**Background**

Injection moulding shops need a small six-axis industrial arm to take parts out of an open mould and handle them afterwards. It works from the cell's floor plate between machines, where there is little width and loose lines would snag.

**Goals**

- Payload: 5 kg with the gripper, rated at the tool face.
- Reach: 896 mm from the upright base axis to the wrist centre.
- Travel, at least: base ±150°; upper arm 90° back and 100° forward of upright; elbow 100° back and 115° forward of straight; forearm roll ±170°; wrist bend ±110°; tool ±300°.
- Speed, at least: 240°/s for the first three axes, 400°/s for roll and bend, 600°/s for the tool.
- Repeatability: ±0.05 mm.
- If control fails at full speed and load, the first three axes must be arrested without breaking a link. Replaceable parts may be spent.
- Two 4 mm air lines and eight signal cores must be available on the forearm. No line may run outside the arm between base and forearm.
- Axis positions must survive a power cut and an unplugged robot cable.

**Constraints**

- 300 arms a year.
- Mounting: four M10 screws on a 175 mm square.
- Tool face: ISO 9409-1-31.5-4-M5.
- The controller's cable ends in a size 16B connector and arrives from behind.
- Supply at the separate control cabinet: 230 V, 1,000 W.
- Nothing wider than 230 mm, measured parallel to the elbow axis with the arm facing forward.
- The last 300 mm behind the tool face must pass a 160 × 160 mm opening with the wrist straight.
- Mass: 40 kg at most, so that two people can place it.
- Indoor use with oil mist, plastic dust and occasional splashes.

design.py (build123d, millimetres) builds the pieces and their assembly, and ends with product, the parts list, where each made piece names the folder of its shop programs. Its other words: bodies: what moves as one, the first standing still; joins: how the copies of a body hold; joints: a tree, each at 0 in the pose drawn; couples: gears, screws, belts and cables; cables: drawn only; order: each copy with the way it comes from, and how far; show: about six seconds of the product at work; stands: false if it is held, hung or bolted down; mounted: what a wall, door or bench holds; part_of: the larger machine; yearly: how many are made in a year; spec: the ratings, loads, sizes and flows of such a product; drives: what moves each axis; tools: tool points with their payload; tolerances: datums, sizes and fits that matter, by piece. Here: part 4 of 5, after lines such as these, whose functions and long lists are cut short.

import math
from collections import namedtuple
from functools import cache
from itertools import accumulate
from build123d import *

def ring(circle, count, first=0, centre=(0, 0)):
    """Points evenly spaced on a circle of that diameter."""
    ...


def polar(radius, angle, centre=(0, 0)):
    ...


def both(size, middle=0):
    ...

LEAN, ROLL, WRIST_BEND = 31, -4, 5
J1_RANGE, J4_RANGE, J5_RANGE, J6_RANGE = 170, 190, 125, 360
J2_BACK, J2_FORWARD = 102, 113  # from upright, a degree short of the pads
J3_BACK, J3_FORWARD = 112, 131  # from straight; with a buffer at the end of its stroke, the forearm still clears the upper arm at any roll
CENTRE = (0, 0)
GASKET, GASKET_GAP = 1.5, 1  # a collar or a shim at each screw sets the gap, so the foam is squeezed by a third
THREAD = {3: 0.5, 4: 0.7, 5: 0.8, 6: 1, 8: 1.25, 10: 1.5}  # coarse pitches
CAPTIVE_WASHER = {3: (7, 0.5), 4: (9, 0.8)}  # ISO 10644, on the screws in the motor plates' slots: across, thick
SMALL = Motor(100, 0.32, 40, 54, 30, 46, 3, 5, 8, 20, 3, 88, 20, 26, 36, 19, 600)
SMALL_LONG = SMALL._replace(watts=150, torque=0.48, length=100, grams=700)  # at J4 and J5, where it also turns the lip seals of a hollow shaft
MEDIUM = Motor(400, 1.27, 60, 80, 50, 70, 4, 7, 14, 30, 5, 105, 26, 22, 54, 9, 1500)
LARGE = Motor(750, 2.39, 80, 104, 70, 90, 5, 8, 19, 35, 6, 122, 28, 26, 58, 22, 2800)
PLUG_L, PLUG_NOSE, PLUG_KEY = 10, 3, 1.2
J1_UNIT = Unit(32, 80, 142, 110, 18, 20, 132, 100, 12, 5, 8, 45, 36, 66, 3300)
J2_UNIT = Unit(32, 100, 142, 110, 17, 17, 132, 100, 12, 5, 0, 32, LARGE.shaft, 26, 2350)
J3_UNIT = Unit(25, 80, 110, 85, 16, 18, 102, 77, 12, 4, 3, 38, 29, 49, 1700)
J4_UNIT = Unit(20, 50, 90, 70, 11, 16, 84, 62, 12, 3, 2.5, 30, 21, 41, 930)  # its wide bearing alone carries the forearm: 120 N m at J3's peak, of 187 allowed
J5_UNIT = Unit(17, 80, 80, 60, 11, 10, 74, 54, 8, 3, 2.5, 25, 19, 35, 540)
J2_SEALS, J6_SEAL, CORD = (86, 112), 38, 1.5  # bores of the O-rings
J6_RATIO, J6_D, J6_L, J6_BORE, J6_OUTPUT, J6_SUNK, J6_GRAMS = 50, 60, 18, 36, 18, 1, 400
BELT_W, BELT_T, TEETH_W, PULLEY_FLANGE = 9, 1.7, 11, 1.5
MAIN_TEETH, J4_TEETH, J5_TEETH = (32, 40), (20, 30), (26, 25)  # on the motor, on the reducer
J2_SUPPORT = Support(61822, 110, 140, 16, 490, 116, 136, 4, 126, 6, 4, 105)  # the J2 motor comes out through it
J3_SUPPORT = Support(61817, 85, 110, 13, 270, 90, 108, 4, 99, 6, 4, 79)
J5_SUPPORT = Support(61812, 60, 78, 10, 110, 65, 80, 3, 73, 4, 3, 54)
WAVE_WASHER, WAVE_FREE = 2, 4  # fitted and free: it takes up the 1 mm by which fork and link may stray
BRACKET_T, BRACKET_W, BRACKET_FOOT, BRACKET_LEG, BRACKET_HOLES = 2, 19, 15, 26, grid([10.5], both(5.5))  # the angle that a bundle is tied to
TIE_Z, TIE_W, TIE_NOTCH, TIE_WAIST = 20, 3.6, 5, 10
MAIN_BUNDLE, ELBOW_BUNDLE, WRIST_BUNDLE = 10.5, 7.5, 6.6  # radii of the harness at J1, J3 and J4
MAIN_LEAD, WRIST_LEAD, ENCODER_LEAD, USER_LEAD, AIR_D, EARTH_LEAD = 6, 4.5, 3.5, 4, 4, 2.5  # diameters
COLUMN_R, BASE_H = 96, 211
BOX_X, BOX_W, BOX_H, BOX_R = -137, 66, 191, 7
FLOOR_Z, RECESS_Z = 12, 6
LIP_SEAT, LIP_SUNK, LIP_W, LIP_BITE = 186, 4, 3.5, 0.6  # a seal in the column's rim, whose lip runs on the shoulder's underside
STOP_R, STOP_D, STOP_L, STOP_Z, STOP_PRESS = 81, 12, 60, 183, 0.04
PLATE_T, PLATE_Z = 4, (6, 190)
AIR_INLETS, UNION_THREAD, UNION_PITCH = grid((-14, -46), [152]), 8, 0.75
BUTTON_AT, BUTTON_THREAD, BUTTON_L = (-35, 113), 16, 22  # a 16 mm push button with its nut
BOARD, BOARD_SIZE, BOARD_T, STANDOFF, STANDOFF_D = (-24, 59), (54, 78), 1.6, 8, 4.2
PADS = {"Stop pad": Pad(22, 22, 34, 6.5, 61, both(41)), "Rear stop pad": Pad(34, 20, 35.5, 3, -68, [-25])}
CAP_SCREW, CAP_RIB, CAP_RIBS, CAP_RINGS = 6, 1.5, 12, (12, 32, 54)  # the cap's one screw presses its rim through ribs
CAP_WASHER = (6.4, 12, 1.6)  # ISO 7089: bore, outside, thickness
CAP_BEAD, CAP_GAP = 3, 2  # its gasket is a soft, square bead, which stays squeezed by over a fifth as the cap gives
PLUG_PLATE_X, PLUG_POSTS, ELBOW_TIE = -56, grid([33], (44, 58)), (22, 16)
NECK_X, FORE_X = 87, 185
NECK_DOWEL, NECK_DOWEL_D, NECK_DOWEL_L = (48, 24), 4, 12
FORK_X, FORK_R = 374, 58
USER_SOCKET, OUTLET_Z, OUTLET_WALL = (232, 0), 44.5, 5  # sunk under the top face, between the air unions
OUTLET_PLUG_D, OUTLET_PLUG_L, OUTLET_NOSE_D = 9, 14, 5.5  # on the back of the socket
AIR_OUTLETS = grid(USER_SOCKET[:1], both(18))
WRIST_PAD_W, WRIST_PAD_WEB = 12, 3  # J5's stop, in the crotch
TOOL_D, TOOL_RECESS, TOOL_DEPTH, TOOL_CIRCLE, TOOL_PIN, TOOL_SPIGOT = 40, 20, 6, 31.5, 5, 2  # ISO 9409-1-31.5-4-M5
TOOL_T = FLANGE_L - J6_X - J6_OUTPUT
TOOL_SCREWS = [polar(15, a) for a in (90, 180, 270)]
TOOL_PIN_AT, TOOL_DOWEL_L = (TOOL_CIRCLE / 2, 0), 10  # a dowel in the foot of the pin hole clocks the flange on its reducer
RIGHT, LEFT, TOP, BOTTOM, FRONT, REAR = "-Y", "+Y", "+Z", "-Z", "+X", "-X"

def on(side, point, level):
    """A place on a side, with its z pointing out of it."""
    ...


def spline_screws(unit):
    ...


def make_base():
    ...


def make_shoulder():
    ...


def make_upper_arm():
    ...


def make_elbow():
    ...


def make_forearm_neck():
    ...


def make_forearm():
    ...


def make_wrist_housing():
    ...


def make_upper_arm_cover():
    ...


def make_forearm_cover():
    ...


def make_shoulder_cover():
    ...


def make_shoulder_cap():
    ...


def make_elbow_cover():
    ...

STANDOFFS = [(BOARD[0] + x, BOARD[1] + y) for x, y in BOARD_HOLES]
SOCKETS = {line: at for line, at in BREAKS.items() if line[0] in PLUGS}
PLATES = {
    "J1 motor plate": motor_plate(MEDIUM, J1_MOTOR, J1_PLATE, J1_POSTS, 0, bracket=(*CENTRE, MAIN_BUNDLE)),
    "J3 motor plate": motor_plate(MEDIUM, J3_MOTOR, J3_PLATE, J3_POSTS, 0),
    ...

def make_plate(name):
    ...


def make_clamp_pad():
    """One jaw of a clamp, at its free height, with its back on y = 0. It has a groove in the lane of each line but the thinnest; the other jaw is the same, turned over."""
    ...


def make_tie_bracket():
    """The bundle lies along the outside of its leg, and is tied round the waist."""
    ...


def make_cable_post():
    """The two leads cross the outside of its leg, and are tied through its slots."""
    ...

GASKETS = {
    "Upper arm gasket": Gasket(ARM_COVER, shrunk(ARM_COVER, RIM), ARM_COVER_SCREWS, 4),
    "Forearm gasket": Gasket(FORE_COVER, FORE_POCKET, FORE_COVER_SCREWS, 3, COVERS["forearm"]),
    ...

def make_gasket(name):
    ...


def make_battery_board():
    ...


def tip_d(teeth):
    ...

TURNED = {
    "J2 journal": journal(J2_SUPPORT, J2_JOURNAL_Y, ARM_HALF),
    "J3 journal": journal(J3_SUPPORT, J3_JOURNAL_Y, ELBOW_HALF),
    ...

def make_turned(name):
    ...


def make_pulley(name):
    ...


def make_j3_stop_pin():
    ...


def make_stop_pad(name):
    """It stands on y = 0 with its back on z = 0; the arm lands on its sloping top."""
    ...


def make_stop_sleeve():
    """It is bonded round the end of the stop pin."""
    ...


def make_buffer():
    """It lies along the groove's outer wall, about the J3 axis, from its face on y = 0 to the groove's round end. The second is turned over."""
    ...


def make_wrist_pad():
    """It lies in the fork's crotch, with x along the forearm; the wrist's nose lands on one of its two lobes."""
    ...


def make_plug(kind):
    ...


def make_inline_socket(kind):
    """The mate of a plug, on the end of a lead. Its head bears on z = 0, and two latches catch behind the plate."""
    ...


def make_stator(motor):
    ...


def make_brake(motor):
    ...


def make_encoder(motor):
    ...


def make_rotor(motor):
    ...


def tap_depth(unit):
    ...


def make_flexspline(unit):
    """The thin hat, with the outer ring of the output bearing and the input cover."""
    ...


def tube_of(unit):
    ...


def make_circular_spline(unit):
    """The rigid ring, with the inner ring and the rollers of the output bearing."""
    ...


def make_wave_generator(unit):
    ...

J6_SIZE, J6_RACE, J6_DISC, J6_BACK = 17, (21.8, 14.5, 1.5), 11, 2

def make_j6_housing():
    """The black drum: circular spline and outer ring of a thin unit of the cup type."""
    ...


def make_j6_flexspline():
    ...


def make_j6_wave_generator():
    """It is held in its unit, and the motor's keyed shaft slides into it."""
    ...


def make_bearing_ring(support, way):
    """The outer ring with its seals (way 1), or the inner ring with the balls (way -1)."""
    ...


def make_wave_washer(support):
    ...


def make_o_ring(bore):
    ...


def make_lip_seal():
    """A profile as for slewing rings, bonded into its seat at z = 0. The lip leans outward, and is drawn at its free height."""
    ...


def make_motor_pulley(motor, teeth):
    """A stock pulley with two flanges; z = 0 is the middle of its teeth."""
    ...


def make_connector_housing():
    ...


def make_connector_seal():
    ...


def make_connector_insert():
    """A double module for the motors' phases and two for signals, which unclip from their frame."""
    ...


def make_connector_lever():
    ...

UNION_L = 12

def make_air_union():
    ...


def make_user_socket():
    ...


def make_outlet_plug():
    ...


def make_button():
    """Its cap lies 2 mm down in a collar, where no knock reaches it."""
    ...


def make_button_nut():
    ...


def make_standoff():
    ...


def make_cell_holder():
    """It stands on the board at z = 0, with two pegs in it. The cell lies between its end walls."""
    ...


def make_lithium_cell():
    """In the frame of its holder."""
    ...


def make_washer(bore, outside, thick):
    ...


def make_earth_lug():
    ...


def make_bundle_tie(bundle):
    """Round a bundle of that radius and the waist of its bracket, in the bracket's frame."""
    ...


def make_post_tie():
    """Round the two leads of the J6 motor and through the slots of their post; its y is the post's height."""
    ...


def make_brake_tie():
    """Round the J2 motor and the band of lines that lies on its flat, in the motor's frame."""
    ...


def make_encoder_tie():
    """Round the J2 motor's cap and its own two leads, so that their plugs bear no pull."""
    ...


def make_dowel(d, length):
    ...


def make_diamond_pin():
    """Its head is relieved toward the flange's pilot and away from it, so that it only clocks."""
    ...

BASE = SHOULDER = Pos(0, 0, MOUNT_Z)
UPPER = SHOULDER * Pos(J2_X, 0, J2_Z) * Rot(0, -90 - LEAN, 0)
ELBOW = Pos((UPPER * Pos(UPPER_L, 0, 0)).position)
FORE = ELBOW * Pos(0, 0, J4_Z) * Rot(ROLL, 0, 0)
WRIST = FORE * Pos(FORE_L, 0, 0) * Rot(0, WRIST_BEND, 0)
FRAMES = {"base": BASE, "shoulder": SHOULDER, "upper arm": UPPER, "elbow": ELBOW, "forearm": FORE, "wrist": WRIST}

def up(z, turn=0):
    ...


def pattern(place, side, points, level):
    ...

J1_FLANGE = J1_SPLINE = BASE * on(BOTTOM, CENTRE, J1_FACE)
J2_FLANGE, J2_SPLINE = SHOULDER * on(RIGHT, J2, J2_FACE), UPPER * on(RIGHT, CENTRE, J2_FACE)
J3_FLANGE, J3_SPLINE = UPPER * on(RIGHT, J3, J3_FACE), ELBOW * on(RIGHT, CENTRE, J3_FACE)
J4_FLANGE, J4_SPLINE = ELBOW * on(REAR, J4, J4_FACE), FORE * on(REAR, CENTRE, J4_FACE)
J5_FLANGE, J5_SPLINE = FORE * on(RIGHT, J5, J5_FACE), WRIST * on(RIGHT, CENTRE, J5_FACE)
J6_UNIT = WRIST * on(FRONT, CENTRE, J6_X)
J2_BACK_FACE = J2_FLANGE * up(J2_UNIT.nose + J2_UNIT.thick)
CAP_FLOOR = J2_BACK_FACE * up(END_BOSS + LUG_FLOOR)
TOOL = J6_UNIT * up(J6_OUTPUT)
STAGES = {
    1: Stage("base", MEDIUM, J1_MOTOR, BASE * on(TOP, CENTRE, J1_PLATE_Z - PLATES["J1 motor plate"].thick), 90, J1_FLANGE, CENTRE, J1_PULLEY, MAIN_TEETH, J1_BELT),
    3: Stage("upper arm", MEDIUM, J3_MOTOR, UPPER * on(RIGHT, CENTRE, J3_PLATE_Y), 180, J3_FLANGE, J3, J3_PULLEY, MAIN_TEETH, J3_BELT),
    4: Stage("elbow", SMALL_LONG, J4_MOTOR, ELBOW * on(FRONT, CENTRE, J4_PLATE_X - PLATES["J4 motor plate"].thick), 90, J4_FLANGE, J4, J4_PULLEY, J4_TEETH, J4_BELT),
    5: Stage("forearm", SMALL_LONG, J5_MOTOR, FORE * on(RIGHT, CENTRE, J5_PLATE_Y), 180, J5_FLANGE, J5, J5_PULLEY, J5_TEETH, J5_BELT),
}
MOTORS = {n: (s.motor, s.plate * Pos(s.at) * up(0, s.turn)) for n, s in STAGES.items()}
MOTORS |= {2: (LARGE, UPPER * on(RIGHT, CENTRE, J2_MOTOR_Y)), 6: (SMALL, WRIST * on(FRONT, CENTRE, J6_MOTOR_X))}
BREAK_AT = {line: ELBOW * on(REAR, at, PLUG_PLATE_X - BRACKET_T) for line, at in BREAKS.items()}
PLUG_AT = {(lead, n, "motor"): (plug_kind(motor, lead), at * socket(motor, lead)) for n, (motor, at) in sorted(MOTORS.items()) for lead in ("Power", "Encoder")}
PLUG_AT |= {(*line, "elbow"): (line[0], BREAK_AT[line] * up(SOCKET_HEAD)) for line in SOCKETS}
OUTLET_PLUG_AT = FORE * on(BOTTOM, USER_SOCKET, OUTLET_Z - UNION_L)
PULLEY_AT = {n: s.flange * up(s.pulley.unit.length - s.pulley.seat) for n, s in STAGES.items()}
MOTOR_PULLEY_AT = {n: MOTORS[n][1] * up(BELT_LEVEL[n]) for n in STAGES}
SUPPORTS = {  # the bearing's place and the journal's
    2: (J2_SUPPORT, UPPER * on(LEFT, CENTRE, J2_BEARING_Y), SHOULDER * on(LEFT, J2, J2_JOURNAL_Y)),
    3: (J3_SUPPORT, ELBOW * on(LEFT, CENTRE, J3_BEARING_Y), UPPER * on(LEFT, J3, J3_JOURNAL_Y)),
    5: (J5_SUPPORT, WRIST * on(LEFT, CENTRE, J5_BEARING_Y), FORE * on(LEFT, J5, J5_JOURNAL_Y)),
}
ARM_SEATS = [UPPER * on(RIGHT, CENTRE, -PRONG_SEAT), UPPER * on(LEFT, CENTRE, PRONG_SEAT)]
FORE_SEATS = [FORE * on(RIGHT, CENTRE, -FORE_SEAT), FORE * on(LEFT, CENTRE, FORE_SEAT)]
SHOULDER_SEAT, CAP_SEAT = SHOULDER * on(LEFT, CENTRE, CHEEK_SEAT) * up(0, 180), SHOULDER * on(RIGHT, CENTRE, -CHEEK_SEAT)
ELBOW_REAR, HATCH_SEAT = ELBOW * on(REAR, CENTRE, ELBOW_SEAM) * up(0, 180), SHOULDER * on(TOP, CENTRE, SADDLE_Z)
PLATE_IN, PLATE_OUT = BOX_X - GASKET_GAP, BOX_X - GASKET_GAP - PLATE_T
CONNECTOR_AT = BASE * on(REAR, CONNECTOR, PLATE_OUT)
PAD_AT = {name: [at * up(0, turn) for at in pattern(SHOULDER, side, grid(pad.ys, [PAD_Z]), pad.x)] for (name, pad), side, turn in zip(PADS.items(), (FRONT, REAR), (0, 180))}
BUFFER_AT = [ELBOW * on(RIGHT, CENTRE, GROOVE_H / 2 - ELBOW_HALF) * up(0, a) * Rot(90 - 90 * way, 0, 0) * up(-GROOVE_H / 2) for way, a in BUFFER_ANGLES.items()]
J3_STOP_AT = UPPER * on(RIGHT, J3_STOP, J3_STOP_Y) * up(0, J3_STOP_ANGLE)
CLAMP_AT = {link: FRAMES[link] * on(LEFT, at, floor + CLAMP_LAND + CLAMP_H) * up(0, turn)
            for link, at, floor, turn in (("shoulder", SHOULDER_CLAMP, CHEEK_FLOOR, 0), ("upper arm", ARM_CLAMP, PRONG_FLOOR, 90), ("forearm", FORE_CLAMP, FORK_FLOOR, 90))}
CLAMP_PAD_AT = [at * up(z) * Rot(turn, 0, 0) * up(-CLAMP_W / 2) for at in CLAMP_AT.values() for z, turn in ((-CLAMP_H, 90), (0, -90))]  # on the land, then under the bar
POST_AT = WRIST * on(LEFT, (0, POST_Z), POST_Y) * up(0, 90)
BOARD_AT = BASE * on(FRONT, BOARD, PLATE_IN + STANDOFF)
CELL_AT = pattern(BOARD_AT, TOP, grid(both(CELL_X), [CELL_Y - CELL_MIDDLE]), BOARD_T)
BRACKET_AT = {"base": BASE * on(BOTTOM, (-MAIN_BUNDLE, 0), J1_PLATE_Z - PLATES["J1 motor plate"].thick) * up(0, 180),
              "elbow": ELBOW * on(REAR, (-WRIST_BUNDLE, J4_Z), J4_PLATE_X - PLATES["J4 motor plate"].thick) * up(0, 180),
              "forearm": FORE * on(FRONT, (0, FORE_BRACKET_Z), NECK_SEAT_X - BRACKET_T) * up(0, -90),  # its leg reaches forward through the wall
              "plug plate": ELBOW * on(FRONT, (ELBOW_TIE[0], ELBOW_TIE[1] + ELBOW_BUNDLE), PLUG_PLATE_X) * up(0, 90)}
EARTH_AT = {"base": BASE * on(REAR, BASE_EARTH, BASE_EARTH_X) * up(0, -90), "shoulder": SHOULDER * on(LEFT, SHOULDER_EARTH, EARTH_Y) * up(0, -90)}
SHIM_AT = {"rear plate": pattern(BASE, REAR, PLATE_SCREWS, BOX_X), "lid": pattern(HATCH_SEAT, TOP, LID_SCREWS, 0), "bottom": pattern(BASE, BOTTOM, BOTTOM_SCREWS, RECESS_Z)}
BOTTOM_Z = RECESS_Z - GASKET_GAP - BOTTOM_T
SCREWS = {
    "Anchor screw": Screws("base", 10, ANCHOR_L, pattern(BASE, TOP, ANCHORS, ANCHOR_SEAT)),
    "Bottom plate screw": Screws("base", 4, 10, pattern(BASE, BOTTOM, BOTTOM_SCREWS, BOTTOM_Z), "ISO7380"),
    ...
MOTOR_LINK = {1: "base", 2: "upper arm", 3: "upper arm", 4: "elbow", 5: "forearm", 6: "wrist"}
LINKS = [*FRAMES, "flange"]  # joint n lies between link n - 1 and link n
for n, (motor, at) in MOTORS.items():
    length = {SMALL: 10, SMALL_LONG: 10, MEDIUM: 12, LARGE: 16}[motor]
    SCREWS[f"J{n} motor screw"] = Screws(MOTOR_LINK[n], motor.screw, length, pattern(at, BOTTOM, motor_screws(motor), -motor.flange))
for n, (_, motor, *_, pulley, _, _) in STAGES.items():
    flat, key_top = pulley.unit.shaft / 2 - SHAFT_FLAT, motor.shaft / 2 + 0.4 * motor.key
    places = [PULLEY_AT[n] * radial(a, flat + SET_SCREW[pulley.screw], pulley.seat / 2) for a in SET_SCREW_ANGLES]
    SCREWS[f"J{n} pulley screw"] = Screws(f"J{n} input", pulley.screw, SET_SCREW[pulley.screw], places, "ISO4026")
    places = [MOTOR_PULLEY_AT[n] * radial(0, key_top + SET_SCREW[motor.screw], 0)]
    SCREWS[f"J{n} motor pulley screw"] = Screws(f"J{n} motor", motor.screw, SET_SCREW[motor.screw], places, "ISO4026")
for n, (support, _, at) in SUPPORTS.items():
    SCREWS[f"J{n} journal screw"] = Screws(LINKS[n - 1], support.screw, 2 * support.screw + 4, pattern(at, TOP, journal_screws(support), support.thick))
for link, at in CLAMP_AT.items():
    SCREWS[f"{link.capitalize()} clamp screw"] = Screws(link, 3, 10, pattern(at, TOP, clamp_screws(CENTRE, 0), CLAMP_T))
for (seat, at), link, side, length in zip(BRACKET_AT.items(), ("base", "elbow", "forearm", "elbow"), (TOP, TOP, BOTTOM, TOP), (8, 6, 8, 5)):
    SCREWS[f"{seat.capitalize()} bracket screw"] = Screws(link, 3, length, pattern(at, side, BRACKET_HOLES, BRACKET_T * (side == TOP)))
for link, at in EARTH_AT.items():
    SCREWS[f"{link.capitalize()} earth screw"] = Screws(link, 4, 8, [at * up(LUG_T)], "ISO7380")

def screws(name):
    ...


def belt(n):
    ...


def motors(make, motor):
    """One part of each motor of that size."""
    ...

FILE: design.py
def plugs(kind):
    return [at * make_plug(kind) for piece, at in PLUG_AT.values() if piece == kind]


def inline_sockets(kind):
    return [BREAK_AT[line] * make_inline_socket(kind) for line in SOCKETS if line[0] == kind]


if __name__ == "__main__":
    arm_cover, forearm_cover = make_upper_arm_cover(), make_forearm_cover()
    assembly = Compound(children=[
        BASE * make_base(),  # Base-1
        BASE * on(TOP, CENTRE, RECESS_Z - GASKET) * make_gasket("Bottom gasket"),  # Bottom gasket-1
        BASE * on(TOP, CENTRE, BOTTOM_Z) * make_plate("Bottom plate"),  # Bottom plate-1
        BASE * up(BASE_H - LIP_SUNK) * make_lip_seal(),  # J1 lip seal-1
        BASE * on(FRONT, CENTRE, BOX_X - GASKET) * make_gasket("Connector gasket"),  # Connector gasket-1
        BASE * on(FRONT, CENTRE, PLATE_OUT) * make_plate("Connector plate"),  # Connector plate-1
        CONNECTOR_AT * make_connector_housing(),  # Connector housing-1
        CONNECTOR_AT * make_connector_seal(),  # Connector seal-1
        CONNECTOR_AT * make_connector_insert(),  # Connector insert-1
        *[CONNECTOR_AT * up(0, turn) * make_connector_lever() for turn in (0, 180)],  # Connector lever
        BASE * on(REAR, BUTTON_AT, PLATE_OUT) * make_button(),  # Brake release button-1
        BASE * on(FRONT, BUTTON_AT, PLATE_IN) * make_button_nut(),  # Button nut-1
        *[at * make_air_union() for at in pattern(BASE, REAR, AIR_INLETS, PLATE_OUT) + pattern(FORE, TOP, AIR_OUTLETS, OUTLET_Z)],  # Air union
        *[BREAK_AT["Air", n] * make_air_union() for n in (0, 1)],  # Air union
        FORE * on(TOP, USER_SOCKET, OUTLET_Z) * make_user_socket(),  # User socket-1
        OUTLET_PLUG_AT * make_outlet_plug(),  # Outlet plug-1
        *[at * make_standoff() for at in pattern(BASE, FRONT, STANDOFFS, PLATE_OUT)],  # Standoff
        BOARD_AT * make_battery_board(),  # Battery board-1
        *[at * make_cell_holder() for at in CELL_AT],  # Cell holder
        *[at * make_lithium_cell() for at in CELL_AT],  # Lithium cell
        SHOULDER * make_shoulder(),  # Shoulder-1
        SHOULDER * on(TOP, (STOP_R, 0), STOP_Z) * make_turned("J1 stop pin"),  # J1 stop pin-1
        SHOULDER * on(TOP, (STOP_R, 0), STOP_Z) * make_stop_sleeve(),  # Stop sleeve-1
        HATCH_SEAT * make_gasket("Lid gasket"),  # Lid gasket-1
        HATCH_SEAT * up(GASKET_GAP) * make_plate("Shoulder lid"),  # Shoulder lid-1
        *[at * make_stop_pad("Stop pad") for at in PAD_AT["Stop pad"]],  # Stop pad
        *[at * make_stop_pad("Rear stop pad") for at in PAD_AT["Rear stop pad"]],  # Rear stop pad
        SHOULDER_SEAT * make_gasket("Shoulder gasket"),  # Shoulder gasket-1
        SHOULDER_SEAT * up(GASKET_GAP) * make_shoulder_cover(),  # Shoulder cover-1
        CAP_SEAT * make_gasket("Cap gasket"),  # Cap gasket-1
        CAP_SEAT * up(CAP_GAP) * make_shoulder_cap(),  # Shoulder cap-1
        CAP_FLOOR * make_washer(*CAP_WASHER),  # Cap washer-1
        UPPER * make_upper_arm(),  # Upper arm-1
        *[seat * make_gasket("Upper arm gasket") for seat in ARM_SEATS],  # Upper arm gasket
        *[seat * up(GASKET_GAP) * arm_cover for seat in ARM_SEATS],  # Upper arm cover
        J3_STOP_AT * make_j3_stop_pin(),  # J3 stop pin-1
        ELBOW * make_elbow(),  # Elbow-1
        *[at * make_buffer() for at in BUFFER_AT],  # Stop buffer
        ELBOW_REAR * make_gasket("Elbow gasket"),  # Elbow gasket-1
        ELBOW_REAR * up(GASKET_GAP) * make_elbow_cover(),  # Elbow cover-1
        FORE * make_forearm_neck(),  # Forearm neck-1
        FORE * make_forearm(),  # Forearm-1
        FORE * on(FRONT, NECK_DOWEL, FORE_X + 1 - NECK_DOWEL_L / 2) * make_dowel(NECK_DOWEL_D, NECK_DOWEL_L),  # Neck dowel-1
        FORE * on(RIGHT, (FORK_X - FORK_R, 0), WRIST_PAD_W / 2) * make_wrist_pad(),  # Wrist pad-1
        *[seat * make_gasket("Forearm gasket") for seat in FORE_SEATS],  # Forearm gasket
        *[seat * up(GASKET_GAP) * forearm_cover for seat in FORE_SEATS],  # Forearm cover
        WRIST * make_wrist_housing(),  # Wrist housing-1
        TOOL * make_turned("Tool flange"),  # Tool flange-1
        TOOL * on(TOP, TOOL_PIN_AT, TOOL_T - TOOL_DEPTH - TOOL_DOWEL_L) * make_diamond_pin(),  # Flange dowel-1
        *[at * make_plate("Cable clamp") for at in CLAMP_AT.values()],  # Cable clamp
        *[at * make_clamp_pad() for at in CLAMP_PAD_AT],  # Clamp pad
        *[at * make_tie_bracket() for at in BRACKET_AT.values()],  # Tie bracket
        BRACKET_AT["base"] * make_bundle_tie(MAIN_BUNDLE),  # Main cable tie-1
        *[BRACKET_AT[link] * make_bundle_tie(WRIST_BUNDLE) for link in ("elbow", "forearm")],  # Wrist cable tie
        BRACKET_AT["plug plate"] * make_bundle_tie(ELBOW_BUNDLE),  # Elbow cable tie-1
        POST_AT * make_cable_post(),  # Cable post-1
        POST_AT * Rot(90, 0, 0) * make_post_tie(),  # Post tie-1
        ELBOW * on(FRONT, CENTRE, PLUG_PLATE_X - BRACKET_T) * make_plate("Plug plate"),  # Plug plate-1
        MOTORS[2][1] * make_brake_tie(),  # Brake tie-1
        MOTORS[2][1] * make_encoder_tie(),  # Encoder tie-1
        *plugs("Main power"),  # Main power plug
        *plugs("Power"),  # Power plug
        *plugs("Encoder"),  # Encoder plug
        *plugs("User"),  # User plug
        *inline_sockets("Power"),  # Power inline socket
        *inline_sockets("Encoder"),  # Encoder inline socket
        *inline_sockets("User"),  # User inline socket
        *[at * make_earth_lug() for at in EARTH_AT.values()],  # Earth lug
        *[at * make_washer(4.1, 8, GASKET_GAP) for places in SHIM_AT.values() for at in places],  # Shim
        *motors(make_stator, LARGE),  # Servo 750 W stator
        *motors(make_brake, LARGE),  # Servo 750 W brake
        *motors(make_encoder, LARGE),  # Servo 750 W encoder
        *motors(make_rotor, LARGE),  # Servo 750 W rotor
        *motors(make_stator, MEDIUM),  # Servo 400 W stator
        *motors(make_brake, MEDIUM),  # Servo 400 W brake
        *motors(make_encoder, MEDIUM),  # Servo 400 W encoder
        *motors(make_rotor, MEDIUM),  # Servo 400 W rotor
        *motors(make_stator, SMALL_LONG),  # Servo 150 W stator
        *motors(make_brake, SMALL_LONG),  # Servo 150 W brake
        *motors(make_encoder, SMALL_LONG),  # Servo 150 W encoder
        *motors(make_rotor, SMALL_LONG),  # Servo 150 W rotor
        *motors(make_stator, SMALL),  # Servo 100 W stator
        *motors(make_brake, SMALL),  # Servo 100 W brake
        *motors(make_encoder, SMALL),  # Servo 100 W encoder
        *motors(make_rotor, SMALL),  # Servo 100 W rotor
        J1_FLANGE * make_flexspline(J1_UNIT),  # J1 flexspline-1
        J1_SPLINE * make_circular_spline(J1_UNIT),  # J1 circular spline-1
        J1_FLANGE * make_wave_generator(J1_UNIT),  # J1 wave generator-1
        J1_SPLINE * Rot(180, 0, 0) * make_turned("J1 cable tube"),  # J1 cable tube-1
        J2_FLANGE * make_flexspline(J2_UNIT),  # J2 flexspline-1
        J2_SPLINE * make_circular_spline(J2_UNIT),  # J2 circular spline-1
        J2_SPLINE * make_wave_generator(J2_UNIT),  # J2 wave generator-1
        J2_SPLINE * up(0.4 * CORD) * make_o_ring(J2_SEALS[0]),  # J2 inner seal-1
        J2_BACK_FACE * up(-0.4 * CORD) * make_o_ring(J2_SEALS[1]),  # J2 outer seal-1
        J2_BACK_FACE * make_turned("J2 end cover"),  # J2 end cover-1
        J3_FLANGE * make_flexspline(J3_UNIT),  # J3 flexspline-1
        J3_SPLINE * make_circular_spline(J3_UNIT),  # J3 circular spline-1
        J3_FLANGE * make_wave_generator(J3_UNIT),  # J3 wave generator-1
        J4_FLANGE * make_flexspline(J4_UNIT),  # J4 flexspline-1
        J4_SPLINE * make_circular_spline(J4_UNIT),  # J4 circular spline-1
        J4_FLANGE * make_wave_generator(J4_UNIT),  # J4 wave generator-1
        J4_SPLINE * Rot(180, 0, 0) * make_turned("J4 cable tube"),  # J4 cable tube-1
        J5_FLANGE * make_flexspline(J5_UNIT),  # J5 flexspline-1
        J5_SPLINE * make_circular_spline(J5_UNIT),  # J5 circular spline-1
        J5_FLANGE * make_wave_generator(J5_UNIT),  # J5 wave generator-1
        MOTORS[6][1] * make_turned("J6 adapter"),  # J6 adapter-1
        J6_UNIT * up(0.4 * CORD) * make_o_ring(J6_SEAL),  # J6 seal-1
        J6_UNIT * make_j6_housing(),  # J6 circular spline-1
        J6_UNIT * make_j6_flexspline(),  # J6 flexspline-1
        J6_UNIT * make_j6_wave_generator(),  # J6 wave generator-1
        STAGES[1].plate * make_plate("J1 motor plate"),  # J1 motor plate-1
        PULLEY_AT[1] * make_pulley("J1 pulley"),  # J1 pulley-1
        belt(1),  # J1 belt-1
        STAGES[3].plate * make_plate("J3 motor plate"),  # J3 motor plate-1
        PULLEY_AT[3] * make_pulley("J3 pulley"),  # J3 pulley-1
        belt(3),  # J3 belt-1
        STAGES[4].plate * make_plate("J4 motor plate"),  # J4 motor plate-1
        PULLEY_AT[4] * make_pulley("J4 pulley"),  # J4 pulley-1
        belt(4),  # J4 belt-1

        STAGES[5].plate * make_plate("J5 motor plate"),  # J5 motor plate-1
        PULLEY_AT[5] * make_pulley("J5 pulley"),  # J5 pulley-1
        belt(5),  # J5 belt-1
        *[MOTOR_PULLEY_AT[n] * make_motor_pulley(MEDIUM, MAIN_TEETH[0]) for n in (1, 3)],  # Main motor pulley
        MOTOR_PULLEY_AT[4] * make_motor_pulley(SMALL_LONG, J4_TEETH[0]),  # J4 motor pulley-1
        MOTOR_PULLEY_AT[5] * make_motor_pulley(SMALL_LONG, J5_TEETH[0]),  # J5 motor pulley-1
        SUPPORTS[2][1] * make_bearing_ring(J2_SUPPORT, 1),  # J2 bearing outer ring-1
        SUPPORTS[2][1] * make_bearing_ring(J2_SUPPORT, -1),  # J2 bearing inner ring-1
        SUPPORTS[2][1] * up(J2_SUPPORT.width) * make_wave_washer(J2_SUPPORT),  # J2 wave washer-1
        SUPPORTS[2][2] * make_turned("J2 journal"),  # J2 journal-1
        SUPPORTS[3][1] * make_bearing_ring(J3_SUPPORT, 1),  # J3 bearing outer ring-1
        SUPPORTS[3][1] * make_bearing_ring(J3_SUPPORT, -1),  # J3 bearing inner ring-1
        SUPPORTS[3][1] * up(J3_SUPPORT.width) * make_wave_washer(J3_SUPPORT),  # J3 wave washer-1
        SUPPORTS[3][2] * make_turned("J3 journal"),  # J3 journal-1
        SUPPORTS[5][1] * make_bearing_ring(J5_SUPPORT, 1),  # J5 bearing outer ring-1
        SUPPORTS[5][1] * make_bearing_ring(J5_SUPPORT, -1),  # J5 bearing inner ring-1
        SUPPORTS[5][1] * up(J5_SUPPORT.width) * make_wave_washer(J5_SUPPORT),  # J5 wave washer-1
        SUPPORTS[5][2] * make_turned("J5 journal"),  # J5 journal-1
        *screws("Anchor screw"),  # Anchor screw
        *screws("Bottom plate screw"),  # Bottom plate screw
        *screws("Connector plate screw"),  # Connector plate screw
        *screws("Connector screw"),  # Connector screw
        *screws("Board screw"),  # Board screw
        *screws("J1 flange screw"),  # J1 flange screw
        *screws("J1 spline screw"),  # J1 spline screw
        *screws("J1 tube screw"),  # J1 tube screw
        *screws("J1 plate screw"),  # J1 plate screw
        *screws("Lid screw"),  # Lid screw
        *screws("Stop pad screw"),  # Stop pad screw
        *screws("J2 flange screw"),  # J2 flange screw
        *screws("J2 spline screw"),  # J2 spline screw
        *screws("J2 shaft screw"),  # J2 shaft screw
        *screws("Shoulder cap screw"),  # Shoulder cap screw
        *screws("Shoulder cover screw"),  # Shoulder cover screw
        *screws("J3 flange screw"),  # J3 flange screw
        *screws("J3 spline screw"),  # J3 spline screw
        *screws("J3 plate screw"),  # J3 plate screw
        *screws("J3 stop screw"),  # J3 stop screw
        *screws("Test port screw"),  # Test port screw
        *screws("Upper arm cover screw"),  # Upper arm cover screw
        *screws("J4 flange screw"),  # J4 flange screw
        *screws("J4 spline screw"),  # J4 spline screw
        *screws("J4 tube screw"),  # J4 tube screw
        *screws("J4 plate screw"),  # J4 plate screw
        *screws("Plug plate screw"),  # Plug plate screw
        *screws("Elbow cover screw"),  # Elbow cover screw
        *screws("Neck screw"),  # Neck screw
        *screws("J5 flange screw"),  # J5 flange screw
        *screws("J5 spline screw"),  # J5 spline screw
        *screws("J5 plate screw"),  # J5 plate screw
        *screws("Cable post screw"),  # Cable post screw
        *screws("Wrist pad screw"),  # Wrist pad screw
        *screws("Forearm cover screw"),  # Forearm cover screw
        *screws("J6 reducer screw"),  # J6 reducer screw
        *screws("Tool flange screw"),  # Tool flange screw
        *screws("J1 motor screw"),  # J1 motor screw
        *screws("J3 motor screw"),  # J3 motor screw
        *screws("J4 motor screw"),  # J4 motor screw
        *screws("J5 motor screw"),  # J5 motor screw
        *screws("J2 motor screw"),  # J2 motor screw
        *screws("J6 motor screw"),  # J6 motor screw
        *screws("J1 pulley screw"),  # J1 pulley screw
        *screws("J1 motor pulley screw"),  # J1 motor pulley screw
        *screws("J3 pulley screw"),  # J3 pulley screw
        *screws("J3 motor pulley screw"),  # J3 motor pulley screw
        *screws("J4 pulley screw"),  # J4 pulley screw
        *screws("J4 motor pulley screw"),  # J4 motor pulley screw
        *screws("J5 pulley screw"),  # J5 pulley screw
        *screws("J5 motor pulley screw"),  # J5 motor pulley screw
        *screws("J2 journal screw"),  # J2 journal screw
        *screws("J3 journal screw"),  # J3 journal screw
        *screws("J5 journal screw"),  # J5 journal screw
        *screws("Shoulder clamp screw"),  # Shoulder clamp screw
        *screws("Upper arm clamp screw"),  # Upper arm clamp screw
        *screws("Forearm clamp screw"),  # Forearm clamp screw
        *screws("Base bracket screw"),  # Base bracket screw
        *screws("Elbow bracket screw"),  # Elbow bracket screw
        *screws("Forearm bracket screw"),  # Forearm bracket screw
        *screws("Plug plate bracket screw"),  # Plug plate bracket screw
        *screws("Base earth screw"),  # Base earth screw
        *screws("Shoulder earth screw"),  # Shoulder earth screw
    ])


# ================================================================ the product
def xyz(vector):
    return [round(v, 3) for v in vector]


def way(place, direction=(0, 0, 1)):
    """A direction of a place, in the product's frame."""
    return [round(v, 6) for v in (place * Pos(direction)).position - place.position]


def copies(name, count=None):
    return [f"{name}-{k + 1}" for k in range(count or len(SCREWS[name].places))]


def made(name, material, finish):
    return {name: {"folder": name.lower().replace(" ", "_"), "material": material, "finish": finish}}


def bought(name, what, finish, material, grams, **more):
    return {name: {"bought": what, "finish": finish, "material": material, "grams": round(grams, 1), **more}}


def tapped(d, points, low, high):
    return [{"male": False, "d": d, "pitch": THREAD[d], "from": [*xyz(point), low], "to": [*xyz(point), high]} for point in points]


def motor_parts(n):
    """Stator, brake, encoder and rotor of the motor of joint n."""
    motor = MOTORS[n][0]
    copy = sum(kind is motor for k, (kind, _) in MOTORS.items() if k <= n)
    return [f"Servo {motor.watts} W {part}-{copy}" for part in ("stator", "brake", "encoder", "rotor")]


def unit_parts(n):
    """Flexspline, circular spline and wave generator of the reducer of joint n."""
    return [f"J{n} {part}-1" for part in ("flexspline", "circular spline", "wave generator")]


def numbered(names):
    """The copy of each entry, from the name of its piece."""
    return {key: f"{name}-{list(names.values())[:k + 1].count(name)}" for k, (key, name) in enumerate(names.items())}


PLUG = numbered({end: f"{kind} plug" for end, (kind, _) in PLUG_AT.items()})
SOCKET = numbered({line: f"{line[0]} inline socket" for line in SOCKETS})
SHIM = numbered({(seat, k): "Shim" for seat, places in SHIM_AT.items() for k in range(len(places))})
SHIMS = {seat: [copy for (under, _), copy in SHIM.items() if under == seat] for seat in SHIM_AT}
WHITE, AMBER, STEEL = "#f1f1ee paint", "#c8962a plastic", "alloy steel 42CrMo4"
pieces = {}
for name in ("Base", "Shoulder", "Upper arm", "Elbow", "Forearm neck", "Forearm", "Wrist housing"):
    pieces |= made(name, "aluminium A356", WHITE)
for name in ("Shoulder cover", "Shoulder cap", "Upper arm cover", "Elbow cover", "Forearm cover"):
    pieces |= made(name, "ABS", "#f1f1ee plastic")
for name in PLATES:
    if "motor" in name:
        pieces |= made(name, "aluminium 6061-T6", "aluminium")
    elif name in ("Cable clamp", "Plug plate"):
        pieces |= made(name, "mild steel S235", "zinc steel")
    else:
        pieces |= made(name, "aluminium 5052-H32", WHITE)
for name in ("Tie bracket", "Cable post"):
    pieces |= made(name, "mild steel S235", "zinc steel")
for name in GASKETS:
    pieces |= made(name, "foam", "#d9d9d6 plastic")
for name in TURNED:
    if "stop pin" in name:  # from quenched and tempered bar
        pieces |= made(name, STEEL, "blackened steel")
    elif "flange" in name:
        pieces |= made(name, "steel C45", "blackened steel")
    elif "journal" in name:
        pieces |= made(name, "aluminium 7075-T6", "aluminium")
    elif "tube" in name:
        pieces |= made(name, "acetal (POM)", "white plastic")
    else:
        pieces |= made(name, "aluminium 6061-T6", "black anodised aluminium" if "adapter" in name else "aluminium")
for name in (*PADS, "Stop sleeve", "Stop buffer"):
    pieces |= made(name, "TPU", AMBER)
pieces |= made("Wrist pad", "rubber NBR", "#f1f1ee plastic")
pieces |= made("Clamp pad", "rubber NBR", "black rubber")
pieces |= made("Battery board", "FR4", "green plastic")
for motor in (SMALL, SMALL_LONG, MEDIUM, LARGE):
    what = f"AC servo motor {motor.watts} W 200 V, {motor.torque} N m, 6000 rpm, {motor.frame} frame, with shaft seal, 24 V brake {motor.torque} N m and 17-bit absolute encoder with hold-up capacitor"
    for part, finish, material, share in (("stator", "dark grey paint", "aluminium 6063-T6", 0.52), ("brake", "black paint", STEEL, 0.22),
                                          ("encoder", "black plastic", "PBT-GF30", 0.06), ("rotor", "steel", STEEL, 0.2)):
        pieces |= bought(f"Servo {motor.watts} W {part}", what, finish, material, motor.grams * share)
    pieces[f"Servo {motor.watts} W rotor"]["threads"] = tapped(motor.screw, [CENTRE], motor.shaft_l, motor.shaft_l - 3 * motor.screw)
for name, unit, kind in (("J1", J1_UNIT, "sealed, hollow shaft, with crossed roller bearing"),
                         ("J2", J2_UNIT, "keyed hub on an Oldham coupling, with crossed roller bearing"),
                         ("J3", J3_UNIT, "sealed, hollow shaft, with crossed roller bearing"),
                         ("J4", J4_UNIT, "thin, 17 N m rated, hollow shaft with lip seals (0.29 N m of drag), with wide crossed roller bearing for 187 N m"),
                         ("J5", J5_UNIT, "thin, 15 N m rated, hollow shaft with lip seals (0.2 N m of drag), with crossed roller bearing")):
    what = f"strain wave reducer size {unit.size}, {unit.ratio}:1, {kind}"
    threads = tapped(unit.screw, spline_screws(unit), 0, tap_depth(unit)) + (tapped(3, ring(tube_of(unit).circle, 4), 0, 4) if tube_of(unit) else [])
    pieces |= bought(f"{name} flexspline", what, "steel", STEEL, unit.grams * 0.4)
    pieces |= bought(f"{name} circular spline", what, "blackened steel", STEEL, unit.grams * 0.4, threads=threads)
    pieces |= bought(f"{name} wave generator", what, "steel", STEEL, unit.grams * 0.2)
what = f"strain wave reducer size {J6_SIZE}, {J6_RATIO}:1, thin cup type, sealed, keyed input bore, with crossed roller bearing"
pieces |= bought("J6 circular spline", what, "blackened steel", STEEL, J6_GRAMS * 0.6)
pieces |= bought("J6 flexspline", what, "steel", STEEL, J6_GRAMS * 0.27, threads=tapped(4, TOOL_SCREWS, J6_OUTPUT, J6_DISC + 0.5))
pieces |= bought("J6 wave generator", what, "steel", STEEL, J6_GRAMS * 0.13)
for n, (support, *_) in SUPPORTS.items():
    what = f"ball bearing {support.number}-2RS, {support.bore} x {support.outer} x {support.width}"
    for part in ("outer", "inner"):
        pieces |= bought(f"J{n} bearing {part} ring", what, "steel", "bearing steel 100Cr6", support.grams / 2)
    pieces |= bought(f"J{n} wave washer", f"wave spring washer for a {support.bore} shaft, 0.4 thick, free height {WAVE_FREE}, fitted {WAVE_WASHER}", "blackened steel", "spring steel", support.bore / 20)
for n, stage in STAGES.items():
    pieces |= bought(f"J{n} belt", f"toothed belt HTD {stage.belt}-5M-{BELT_W}", "black rubber", "rubber CR", stage.belt * 0.035)
for name, motor, teeth, grams in (("Main", MEDIUM, MAIN_TEETH[0], 70), ("J4", SMALL_LONG, J4_TEETH[0], 28), ("J5", SMALL_LONG, J5_TEETH[0], 46)):
    thread = {"male": False, "d": motor.screw, "pitch": THREAD[motor.screw], "from": [tip_d(teeth) / 2, 0, 0], "to": [motor.shaft / 2, 0, 0]}
    pieces |= bought(f"{name} motor pulley", f"timing pulley HTD 5M, {teeth} teeth, bore {motor.shaft} with keyway", "aluminium", "aluminium 6061-T6", grams, threads=[thread])
for name, bore in (("J2 inner seal", J2_SEALS[0]), ("J2 outer seal", J2_SEALS[1]), ("J6 seal", J6_SEAL)):
    pieces[name] = {"bought": f"ORING {bore}x{CORD}", "material": "rubber NBR"}
pieces |= bought("J1 lip seal", f"axial lip seal for slewing rings, endless, for a {LIP_SEAT} seat", "black rubber", "rubber NBR", 9)
what = "heavy-duty connector size 16B, with modules of 20 contacts 500 V 16 A and 2 x 36 contacts 50 V 4 A, bulkhead housing with two levers"
pieces |= bought("Connector housing", what, "#8b8f9c paint", "aluminium A380", 150)
pieces |= bought("Connector seal", what, "black rubber", "rubber NBR", 4)
pieces |= bought("Connector insert", what, "#b9b8ae plastic", "PC V0", 110)
pieces |= bought("Connector lever", what, "zinc steel", "steel DC01", 25)
thread = {"male": True, "d": BUTTON_THREAD, "pitch": 1, "from": [0, 0, 0], "to": [0, 0, -12]}
pieces |= bought("Brake release button", f"momentary push button {BUTTON_THREAD} mm, 24 V 5 A, sealed, with guard collar", "black anodised aluminium", "aluminium 6061-T6", 9, threads=[thread])
pieces |= bought("Button nut", f"panel nut M{BUTTON_THREAD} x 1", "nickel", "brass C360", 3, threads=[thread | {"male": False, "to": [0, 0, 3]}])
pieces |= bought("Shim", f"shim ring DIN 988, 4 x 8 x {GASKET_GAP}", "steel", "stainless steel 304", 0.3)
pieces |= bought("Earth lug", "crimp ring terminal M4, 1.5 mm2, toothed", "nickel", "copper", 0.8)
for name, length in (("Main cable tie", 140), ("Elbow cable tie", 140), ("Wrist cable tie", 140), ("Post tie", 140), ("Brake tie", 370), ("Encoder tie", 250)):
    pieces |= bought(name, f"cable tie {TIE_W} x {length}", "black plastic", "PA6", length / 350)
pieces |= bought("Main power plug", "keyed motor plug, 3 phases, earth and brake, 250 V 15 A", "black plastic", "PBT-GF30", 4)
for kind, contacts, grams in (("Power", "3 phases, earth and brake, 250 V 5 A", 2), ("Encoder", "6 contacts and screen", 1), ("User", "8 contacts 30 V 1.5 A", 1)):
    pieces |= bought(f"{kind} plug", f"keyed {kind.lower()} plug, {contacts}", "black plastic", "PBT-GF30", grams)
    pieces |= bought(f"{kind} inline socket", f"keyed {kind.lower()} socket with panel latches, {contacts}", "black plastic", "PA6", grams)
pieces |= bought("Outlet plug", "keyed round plug M8, 8 contacts 30 V 1.5 A", "black plastic", "PBT-GF30", 2)
thread = {"male": True, "d": UNION_THREAD, "pitch": UNION_PITCH, "from": [0, 0, 0], "to": [0, 0, -UNION_L]}
pieces |= bought("Air union", f"push-in bulkhead union M{UNION_THREAD} x {UNION_PITCH} for {AIR_D} mm tube", "nickel", "brass C360", 6, threads=[thread])
pieces |= bought("User socket", f"round panel feed-through M8, socket on both sides, 8 contacts 30 V 1.5 A, thread M{UNION_THREAD} x {UNION_PITCH}", "nickel", "brass C360", 6, threads=[thread])
pieces["Cap washer"] = {"bought": f"ISO7089 M{CAP_SCREW}"}
pieces["Neck dowel"] = {"bought": f"ISO2338 {NECK_DOWEL_D}x{NECK_DOWEL_L}"}
pieces |= bought("Flange dowel", f"diamond locating pin {TOOL_PIN} f7 x {TOOL_DOWEL_L}, hardened", "steel", "bearing steel 100Cr6", 1.4)
pieces["Standoff"] = {"bought": f"STANDOFF M3x{STANDOFF + PLATE_T}"}
pieces |= bought("Cell holder", "holder for one AA cell, for circuit boards, with two pegs", "black plastic", "PA6", 5)
pieces |= bought("Lithium cell", "lithium thionyl chloride cell, AA, 3.6 V", "white plastic", "steel DC01", 18)
pieces |= {name: {"bought": f"{s.standard} M{s.d}x{s.length}"} for name, s in SCREWS.items()}
for n in STAGES:
    _, d, length, *_ = SCREWS[f"J{n} plate screw"]
    (across, thick), grams = CAPTIVE_WASHER[d], {3: 0.9, 4: 2.3}[d]
    thread = {"male": True, "d": d, "pitch": THREAD[d], "from": [0, 0, 0], "to": [0, 0, thick - length]}
    pieces |= bought(f"J{n} plate screw", f"socket cap screw M{d}x{length} with captive hardened washer {across} x {thick}, ISO 10644", "blackened steel", STEEL, grams, threads=[thread])
pieces["Anchor screw"] |= {"hosted": True, "finish": "zinc steel"}

# ---------------------------------------------------------------- bodies, joints and drives
bodies = {
    "base": ["Base-1"],
    "shoulder": ["Shoulder-1", "J1 stop pin-1", "Stop sleeve-1", "Lid gasket-1", "Shoulder lid-1", *copies("Stop pad", 2), "Rear stop pad-1", "Shoulder gasket-1", "Shoulder cover-1", "Cap gasket-1", "Shoulder cap-1", "Cap washer-1",
                 "Cable clamp-1", "Clamp pad-1", "Clamp pad-2", "Earth lug-2", *SHIMS["lid"], "J1 cable tube-1", "J2 outer seal-1", "J2 end cover-1"],
    "upper arm": ["Upper arm-1", *copies("Upper arm gasket", 2), *copies("Upper arm cover", 2), "Cable clamp-2", "Clamp pad-3", "Clamp pad-4", "J2 inner seal-1",
                  "J3 stop pin-1", "Brake tie-1", "Encoder tie-1"],
    "elbow": ["Elbow-1", *copies("Stop buffer", 2), "Elbow gasket-1", "Elbow cover-1", "Tie bracket-2", "Wrist cable tie-1",
              "Plug plate-1", "Tie bracket-4", "Elbow cable tie-1", "Air union-5", "Air union-6", *SOCKET.values(), *(PLUG[(*line, "elbow")] for line in SOCKETS)],
    "forearm": ["Forearm neck-1", "Forearm-1", *copies("Forearm gasket", 2), *copies("Forearm cover", 2), "Cable clamp-3", "J4 cable tube-1", "Air union-3", "Air union-4",
                "Clamp pad-5", "Clamp pad-6", "Tie bracket-3", "Wrist cable tie-2", "User socket-1", "Outlet plug-1", "Neck dowel-1", "Wrist pad-1"],
    "wrist": ["Wrist housing-1", "J6 adapter-1", "J6 seal-1", "Cable post-1", "Post tie-1"],
    "flange": ["Tool flange-1", "Flange dowel-1"],
}
MOTOR_PULLEY = {1: "Main motor pulley-1", 3: "Main motor pulley-2", 4: "J4 motor pulley-1", 5: "J5 motor pulley-1"}
BEND = 90 + LEAN
Joint = namedtuple("Joint", "place axis range ratio rated peak speed")
AXES = {  # torques at the joint: the motor's through the gearing at 75% (at J4 and J5 less the drag of the seals: 16.4 and 15.9 N m), or what the reducer bears where that is less; ranges are the controller's
    1: Joint(BASE, (0, 0, 1), both(J1_RANGE), J1_UNIT.ratio + 1, 95, 280, 270),
    2: Joint(UPPER, (0, 1, 0), (LEAN - J2_BACK, LEAN + J2_FORWARD), J2_UNIT.ratio, 137, 333, 280),
    3: Joint(ELBOW, (0, 1, 0), (-J3_BACK - BEND, J3_FORWARD - BEND), J3_UNIT.ratio + 1, 63, 137, 300),
    4: Joint(FORE, (1, 0, 0), both(J4_RANGE, -ROLL), J4_UNIT.ratio + 1, 15, 39, 450),
    5: Joint(WRIST, (0, 1, 0), both(J5_RANGE, -WRIST_BEND), J5_UNIT.ratio + 1, 15, 29, 450),
    6: Joint(TOOL, (0, 0, 1), both(J6_RANGE), -J6_RATIO, 11, 23, 720),
}
joints, couples, drives = [], [], []
for n, joint in AXES.items():
    (flexspline, spline, generator), (*case, rotor) = unit_parts(n), motor_parts(n)
    hinge = {"type": "hinge", "at": xyz(joint.place.position), "axis": way(joint.place, joint.axis)}
    joints.append({"name": f"J{n}", "on": LINKS[n - 1], "moves": LINKS[n], **hinge, "range": list(joint.range)})
    fixed, turning = (spline, flexspline) if n == 6 else (flexspline, spline)
    bodies[LINKS[n - 1]].append(fixed)
    bodies[LINKS[n]].append(turning)
    bodies[MOTOR_LINK[n]] += [*case, PLUG["Power", n, "motor"], PLUG["Encoder", n, "motor"]]
    fast = f"J{n} input" if n in STAGES else f"J{n} motor"
    joints.append({"name": fast, "on": MOTOR_LINK[n], "moves": fast, **hinge})
    if n in STAGES:
        bodies[fast], bodies[f"J{n} motor"] = [generator, f"J{n} pulley-1"], [rotor, MOTOR_PULLEY[n]]
        bodies[MOTOR_LINK[n]] += [f"J{n} motor plate-1", f"J{n} belt-1"]
        joints.append({"name": f"J{n} motor", "on": MOTOR_LINK[n], "moves": f"J{n} motor", **hinge, "at": xyz(MOTORS[n][1].position)})
    else:
        bodies[fast] = [rotor, generator]
    couples.append({"follows": fast, "drive": f"J{n}", "ratio": joint.ratio, "between": [generator, spline if n in STAGES else flexspline], "unit": True})
    if n in STAGES:
        couples.append({"follows": f"J{n} motor", "drive": fast, "between": [MOTOR_PULLEY[n], f"J{n} pulley-1"], "belt": f"J{n} belt-1"})
    drives.append({"joint": f"J{n}", "by": [case[0], rotor], "rated": joint.rated, "peak": joint.peak, "speed": joint.speed, "brake": True})
for n in SUPPORTS:
    bodies[LINKS[n - 1]] += [f"J{n} journal-1", f"J{n} wave washer-1", f"J{n} bearing inner ring-1"]
    bodies[LINKS[n]].append(f"J{n} bearing outer ring-1")
for name, group in SCREWS.items():
    bodies[group.body] += copies(name)

joins = [[f"J{n} bearing outer ring-1", housing, "glue"] for n, housing in zip(SUPPORTS, ("Upper arm-1", "Elbow-1", "Wrist housing-1"))]
joins += [[copy, "Connector plate-1", "press"] for copy in copies("Standoff", 4)]  # they clinch in the plate, which is not drawn
joins += [[copy, "Battery board-1", "press"] for copy in copies("Cell holder", 2)]  # their soldered pins are not drawn
joins += [[cell, holder, "press"] for cell, holder in zip(copies("Lithium cell", 2), copies("Cell holder", 2))]  # between contact springs, which are not drawn
joins += [[copy, "Elbow-1", "glue"] for copy in copies("Stop buffer", 2)] + [["Stop sleeve-1", "J1 stop pin-1", "glue"], ["Flange dowel-1", "J6 flexspline-1", "glue"], ["J1 lip seal-1", "Base-1", "glue"]]
joins += [[pin, seat, "press"] for pin, seat in (("J1 stop pin-1", "Shoulder-1"), ("Neck dowel-1", "Forearm-1"))]
joins += [[PLUG[lead, n, "motor"], part, "press"] for n in AXES for lead, part in zip(("Power", "Encoder"), motor_parts(n)[1:])]  # the plugs' latches are not drawn
joins += [[PLUG[(*line, "elbow")], copy, "press"] for line, copy in SOCKET.items()] + [["Outlet plug-1", "User socket-1", "press"]]
joins += [[copy, "Plug plate-1", "snap"] for copy in SOCKET.values()]
joins += [[pad, seat, "glue"] for pad, seat in zip(copies("Clamp pad", 6), ("Shoulder-1", "Cable clamp-1", "Upper arm-1", "Cable clamp-2", "Forearm-1", "Cable clamp-3"))]
TIES = ["Main cable tie-1", *copies("Wrist cable tie", 2), "Elbow cable tie-1", "Post tie-1", "Brake tie-1", "Encoder tie-1"]
joins += [[copy, seat, "tie"] for copy, seat in zip(TIES, [*copies("Tie bracket", 4), "Cable post-1", *motor_parts(2)[1:3]])]


# ---------------------------------------------------------------- order of assembly
def put(what, place, travel, direction=(0, 0, 1)):
    return {"put": [what] if isinstance(what, str) else what, "from": way(place, direction), "travel": travel}


def screw_in(name, travel=None):
    """One step for each direction that the screws of a group are driven from."""
    group, sides = SCREWS[name], {}
    for copy, at in zip(copies(name), group.places):
        sides.setdefault(tuple(round(v, 3) + 0 for v in way(at)), (at, []))[1].append(copy)
    return [put(names, at, travel or group.length + 25) for at, names in sides.values()]


def one_by_one(name, travel):
    """Screws that stand round a link come in singly."""
    return [put(copy, at, travel) for copy, at in zip(copies(name), SCREWS[name].places)]


def bench(name, first, steps, place, travel, direction=(0, 0, 1)):
    """Built on the bench, then put in as one."""
    return [{"group": name, "steps": [{"put": first}, *steps]}, put(f"@{name}", place, travel, direction)]


DOWN = (0, 0, -1)


def reducer(n, direction=(0, 0, 1)):
    """A hollow reducer goes in with its pulley and cable tube on it."""
    flange = STAGES[n].flange
    steps = [put(f"J{n} pulley-1", flange, 40), *screw_in(f"J{n} pulley screw")]
    if n in (1, 4):
        steps += [put(f"J{n} cable tube-1", flange, 110, DOWN), *screw_in(f"J{n} tube screw")]
    return [*bench(f"J{n} reducer", unit_parts(n), steps, flange, 110, direction), *screw_in(f"J{n} flange screw", 70)]


def bracket(link, direction=(0, 0, 1)):
    return [put(f"Tie bracket-{list(BRACKET_AT).index(link) + 1}", BRACKET_AT[link], 40, direction), *screw_in(f"{link.capitalize()} bracket screw")]


def belt_drive(n, travel, direction=(0, 0, 1)):
    """The belt is an endless one, laid over both pulleys while the plate is slid in; "wound" is the nearest word"""
    plate, link = STAGES[n].plate, STAGES[n].link
    steps = [put(f"J{n} motor plate-1", plate, 50), *screw_in(f"J{n} motor screw", 130), put(MOTOR_PULLEY[n], plate, 40), *screw_in(f"J{n} motor pulley screw")]
    steps += bracket(link) if n in (1, 4) else []
    return [*bench(f"J{n} drive", motor_parts(n), steps, plate, travel, direction), *screw_in(f"J{n} plate screw", travel), {"put": [f"J{n} belt-1"], "in_place": "wound"}]


def bearing(n):
    return put([f"J{n} bearing outer ring-1", f"J{n} bearing inner ring-1"], SUPPORTS[n][1], 60)


def far_side(n):
    """The journal goes in last, before the bearing's compound sets, so that it puts no side load on the reducer."""
    at = SUPPORTS[n][2]
    return [*bench(f"J{n} support", [f"J{n} journal-1"], [put(f"J{n} wave washer-1", at, 30, DOWN)], at, 70), *screw_in(f"J{n} journal screw", 50)]


def clamp(link):
    """The lower pad is bonded to its land, and the lines are laid in its grooves; the upper one comes with the bar."""
    at, k = CLAMP_AT[link], list(CLAMP_AT).index(link) + 1
    bar = bench(f"{link} clamp", [f"Cable clamp-{k}"], [put(f"Clamp pad-{2 * k}", at, 20, DOWN)], at, 40)
    return [put(f"Clamp pad-{2 * k - 1}", at, 40), *bar, *screw_in(f"{link.capitalize()} clamp screw")]


def plug_in(n, aside=None):
    """Both leads of a motor. Where a wall faces the sockets, the plugs come from the side that is open."""
    ends = [(PLUG[lead, n, "motor"], PLUG_AT[lead, n, "motor"][1]) for lead in ("Power", "Encoder")]
    if not aside:
        return [put(copy, at, 60) for copy, at in ends]
    return [{"put": [copy], "path": [way(at, (0, 0, PLUG_NOSE + 1)), way(FRAMES[MOTOR_LINK[n]], aside)]} for copy, at in ends]


def tied(*ties):
    return [{"put": [copy], "in_place": "tied"} for copy in ties]


def close(gaskets, covers, seats, screw):
    return [put(copy, seat, 50) for gasket, cover, seat in zip(gaskets, covers, seats) for copy in (gasket, cover)] + screw_in(screw)


# The motors of J2 and J6, which close their reducers' grease rooms, both faces of the J1 reducer and the head of J3's stop pin are set on flange sealant, which is not drawn
order = [
    {"put": ["Base-1"]},
    *reducer(1, DOWN), put("J1 lip seal-1", BASE, 30),
    *belt_drive(1, 170, DOWN),
    *bench("shoulder", ["Shoulder-1"], [put("J1 stop pin-1", SHOULDER, 50, DOWN), put("Stop sleeve-1", SHOULDER, 30, DOWN)], SHOULDER, 60),
    *screw_in("J1 spline screw", 280),
    # The harness, made up and tested with its plugs, goes up through J1 now, while both ends of the tube are open, and is fed on as the arm grows.
    *tied("Main cable tie-1"), *plug_in(1, (-100, 0, 0)),
    put("Bottom gasket-1", BASE, 30, DOWN), put(SHIMS["bottom"], BASE, 30, DOWN), put("Bottom plate-1", BASE, 30, DOWN), *screw_in("Bottom plate screw"),
    put("Lid gasket-1", SHOULDER, 200), put(SHIMS["lid"], SHOULDER, 200), put("Shoulder lid-1", SHOULDER, 200), *screw_in("Lid screw", 200),
    *[put(copy, at, 60) for name, places in PAD_AT.items() for copy, at in zip(copies(name, len(places)), places)], *screw_in("Stop pad screw"),
    *bench("upper arm", ["Upper arm-1"], [bearing(2), *screw_in("Test port screw")], UPPER, 220, (1, 0, 0)),
    *bench("J2 reducer", unit_parts(2), [put("J2 inner seal-1", J2_SPLINE, 20, DOWN), put("J2 outer seal-1", J2_SPLINE, 20)], J2_SPLINE, 70),
    *screw_in("J2 spline screw", 170), put(motor_parts(2), J2_SPLINE, 190, DOWN), *screw_in("J2 motor screw", 160), *screw_in("J2 shaft screw"),
    put("J2 end cover-1", J2_FLANGE, 40), *screw_in("J2 flange screw"), *far_side(2),
    *plug_in(2), *tied("Brake tie-1", "Encoder tie-1"),
    *bench("elbow", ["Elbow-1"], [bearing(3), put(copies("Stop buffer", 2), J3_SPLINE, 30)], UPPER, 220, (1, 0, 0)),
    *reducer(3), *screw_in("J3 spline screw", 150), put("J3 stop pin-1", J3_FLANGE, 50), *screw_in("J3 stop screw"),
    *far_side(3), *belt_drive(3, 140), *plug_in(3, (0, 100, 0)),
    *reducer(4, DOWN), *belt_drive(4, 150, DOWN), *plug_in(4, (-80, 0, 0)),
    # The forearm's part of the harness goes through the J4 tube from the rear, small plugs first. For a new J4 belt it is unplugged here, and the belt passes over the loose plate.
    *bench("plug plate", ["Plug plate-1"], [*bracket("plug plate"), put(["Air union-5", "Air union-6", *SOCKET.values()], ELBOW_REAR, 30)], ELBOW_REAR, 70),
    *screw_in("Plug plate screw", 50), put([PLUG[(*line, "elbow")] for line in SOCKETS], ELBOW_REAR, 40), *tied("Elbow cable tie-1"),
    put("Forearm neck-1", FORE, 40, (1, 0, 0)), *screw_in("J4 spline screw", 120),
    *bench("forearm", ["Forearm-1"], [*bracket("forearm", DOWN), put("Neck dowel-1", FORE, 20, (-1, 0, 0)),
                                      put("Wrist pad-1", FORE, 130, (1, 0, 0)), *screw_in("Wrist pad screw", 130)], FORE, 40, (1, 0, 0)),
    *one_by_one("Neck screw", 70), put(["Air union-3", "Air union-4", "User socket-1"], FORE, 30),
    {"put": ["Outlet plug-1"], "path": [way(OUTLET_PLUG_AT, (0, 0, OUTLET_PLUG_L)), way(FORE, (0, 80, 0))]},
    *bench("wrist", ["Wrist housing-1"], [bearing(5)], FORE, 120, (1, 0, 0)),
    *reducer(5), *screw_in("J5 spline screw", 110), put("Cable post-1", POST_AT, 60), *screw_in("Cable post screw", 60),
    *far_side(5), *belt_drive(5, 130), *plug_in(5, (0, 80, 0)),
    *bench("J6 drive", motor_parts(6), [put("J6 adapter-1", J6_UNIT, 40), *screw_in("J6 motor screw", 110)], J6_UNIT, 110),
    *bench("J6 reducer", unit_parts(6), [put("J6 seal-1", J6_UNIT, 20, DOWN)], J6_UNIT, 40), *screw_in("J6 reducer screw"),
    put("Flange dowel-1", TOOL, 20), put("Tool flange-1", TOOL, 30), *screw_in("Tool flange screw"), *plug_in(6),
    *[step for k, (link, at) in enumerate(EARTH_AT.items()) for step in (put(f"Earth lug-{k + 1}", at, 50), *screw_in(f"{link.capitalize()} earth screw", 50))],
    *tied(*copies("Wrist cable tie", 2), "Post tie-1"),
    *clamp("shoulder"), *clamp("upper arm"), *clamp("forearm"),
    put("Connector gasket-1", CONNECTOR_AT, 30), put(SHIMS["rear plate"], CONNECTOR_AT, 30),
    *bench("rear plate", ["Connector plate-1"], [
        put(copies("Standoff", 4), CONNECTOR_AT, 30),
        put(["Connector housing-1", "Connector seal-1", "Connector insert-1", *copies("Connector lever", 2)], CONNECTOR_AT, 40), *screw_in("Connector screw"),
        put(["Air union-1", "Air union-2", "Brake release button-1"], CONNECTOR_AT, 40), put("Button nut-1", CONNECTOR_AT, 30, DOWN),
        put("Battery board-1", BOARD_AT, 30), put(copies("Cell holder", 2), BOARD_AT, 30), *screw_in("Board screw"),  # the holders are soldered to the board beforehand
        put(copies("Lithium cell", 2), BOARD_AT, 30)], CONNECTOR_AT, 60),
    *screw_in("Connector plate screw"),
    *[put(copy, CAP_SEAT, 50) for copy in ("Cap gasket-1", "Shoulder cap-1", "Cap washer-1")], *screw_in("Shoulder cap screw"),
    *close(["Shoulder gasket-1"], ["Shoulder cover-1"], [SHOULDER_SEAT], "Shoulder cover screw"),
    *close(copies("Upper arm gasket", 2), copies("Upper arm cover", 2), ARM_SEATS, "Upper arm cover screw"),

    *close(["Elbow gasket-1"], ["Elbow cover-1"], [ELBOW_REAR], "Elbow cover screw"),
    *close(copies("Forearm gasket", 2), copies("Forearm cover", 2), FORE_SEATS, "Forearm cover screw"),
    *one_by_one("Anchor screw", 60),
]


# ---------------------------------------------------------------- harness
AHEAD, BACK, PORT, STARBOARD, UPWARD = (1, 0, 0), (-1, 0, 0), (0, 1, 0), (0, -1, 0), (0, 0, 1)


def cable(d, finish, *legs):
    """A cable along corners (link, x, y, z), each rounded to a little over three diameters, and through stations (link, x, y, z, heading)."""
    points = [(FRAMES[leg[0]] * Pos(*leg[1:4])).position for leg in legs]
    runs, through = [(b - a).normalized() for a, b in zip(points, points[1:])], []
    for (link, _, _, _, *heading), point, before, after in zip(legs, points, runs[:1] + runs, runs + runs[-1:]):
        if heading:
            before = after = Vector(way(FRAMES[link], *heading)).normalized()
        reach = 3.2 * d * math.tan(math.radians(before.get_angle(after)) / 2)
        ends = [(point - before * reach, before), (point + after * reach, after)] if reach > 1 else [(point, (before + after).normalized())]
        through += [[link, xyz(at), xyz(ahead)] for at, ahead in ends]
    return {"d": d, "finish": finish, "through": through}


def bundle(route, across, place):
    """The stations of one line in a round bundle, whose middle follows the route without twist. The angle of its place counts from the direction across."""
    headings = [Vector(way(FRAMES[link], heading)).normalized() for link, *_, heading in route]
    offset, legs = Plane((0, 0, 0), way(FRAMES[route[0][0]], across), headings[0]).from_local_coords(polar(*place)), []
    for (link, *at, heading), before, after in zip(route, headings[:1] + headings, headings):
        offset -= (before + after) * offset.dot(after) / (1 + before.dot(after))
        legs.append((link, *(FRAMES[link].inverse() * Pos(offset) * FRAMES[link] * Pos(*at)).position, heading))
    return legs


def station(link, place, along, way_out=1):
    """A station on the axis of a plug or union, heading out of it or, with -1, into it."""
    local = FRAMES[link].inverse() * place
    return (link, *(local * up(along)).position, way(local, (0, 0, way_out)))


def plug(kind, n):
    """Where a lead ends in its plug on the motor of joint n."""
    return station(MOTOR_LINK[n], PLUG_AT[kind, n, "motor"][1], PLUG_L, -1)
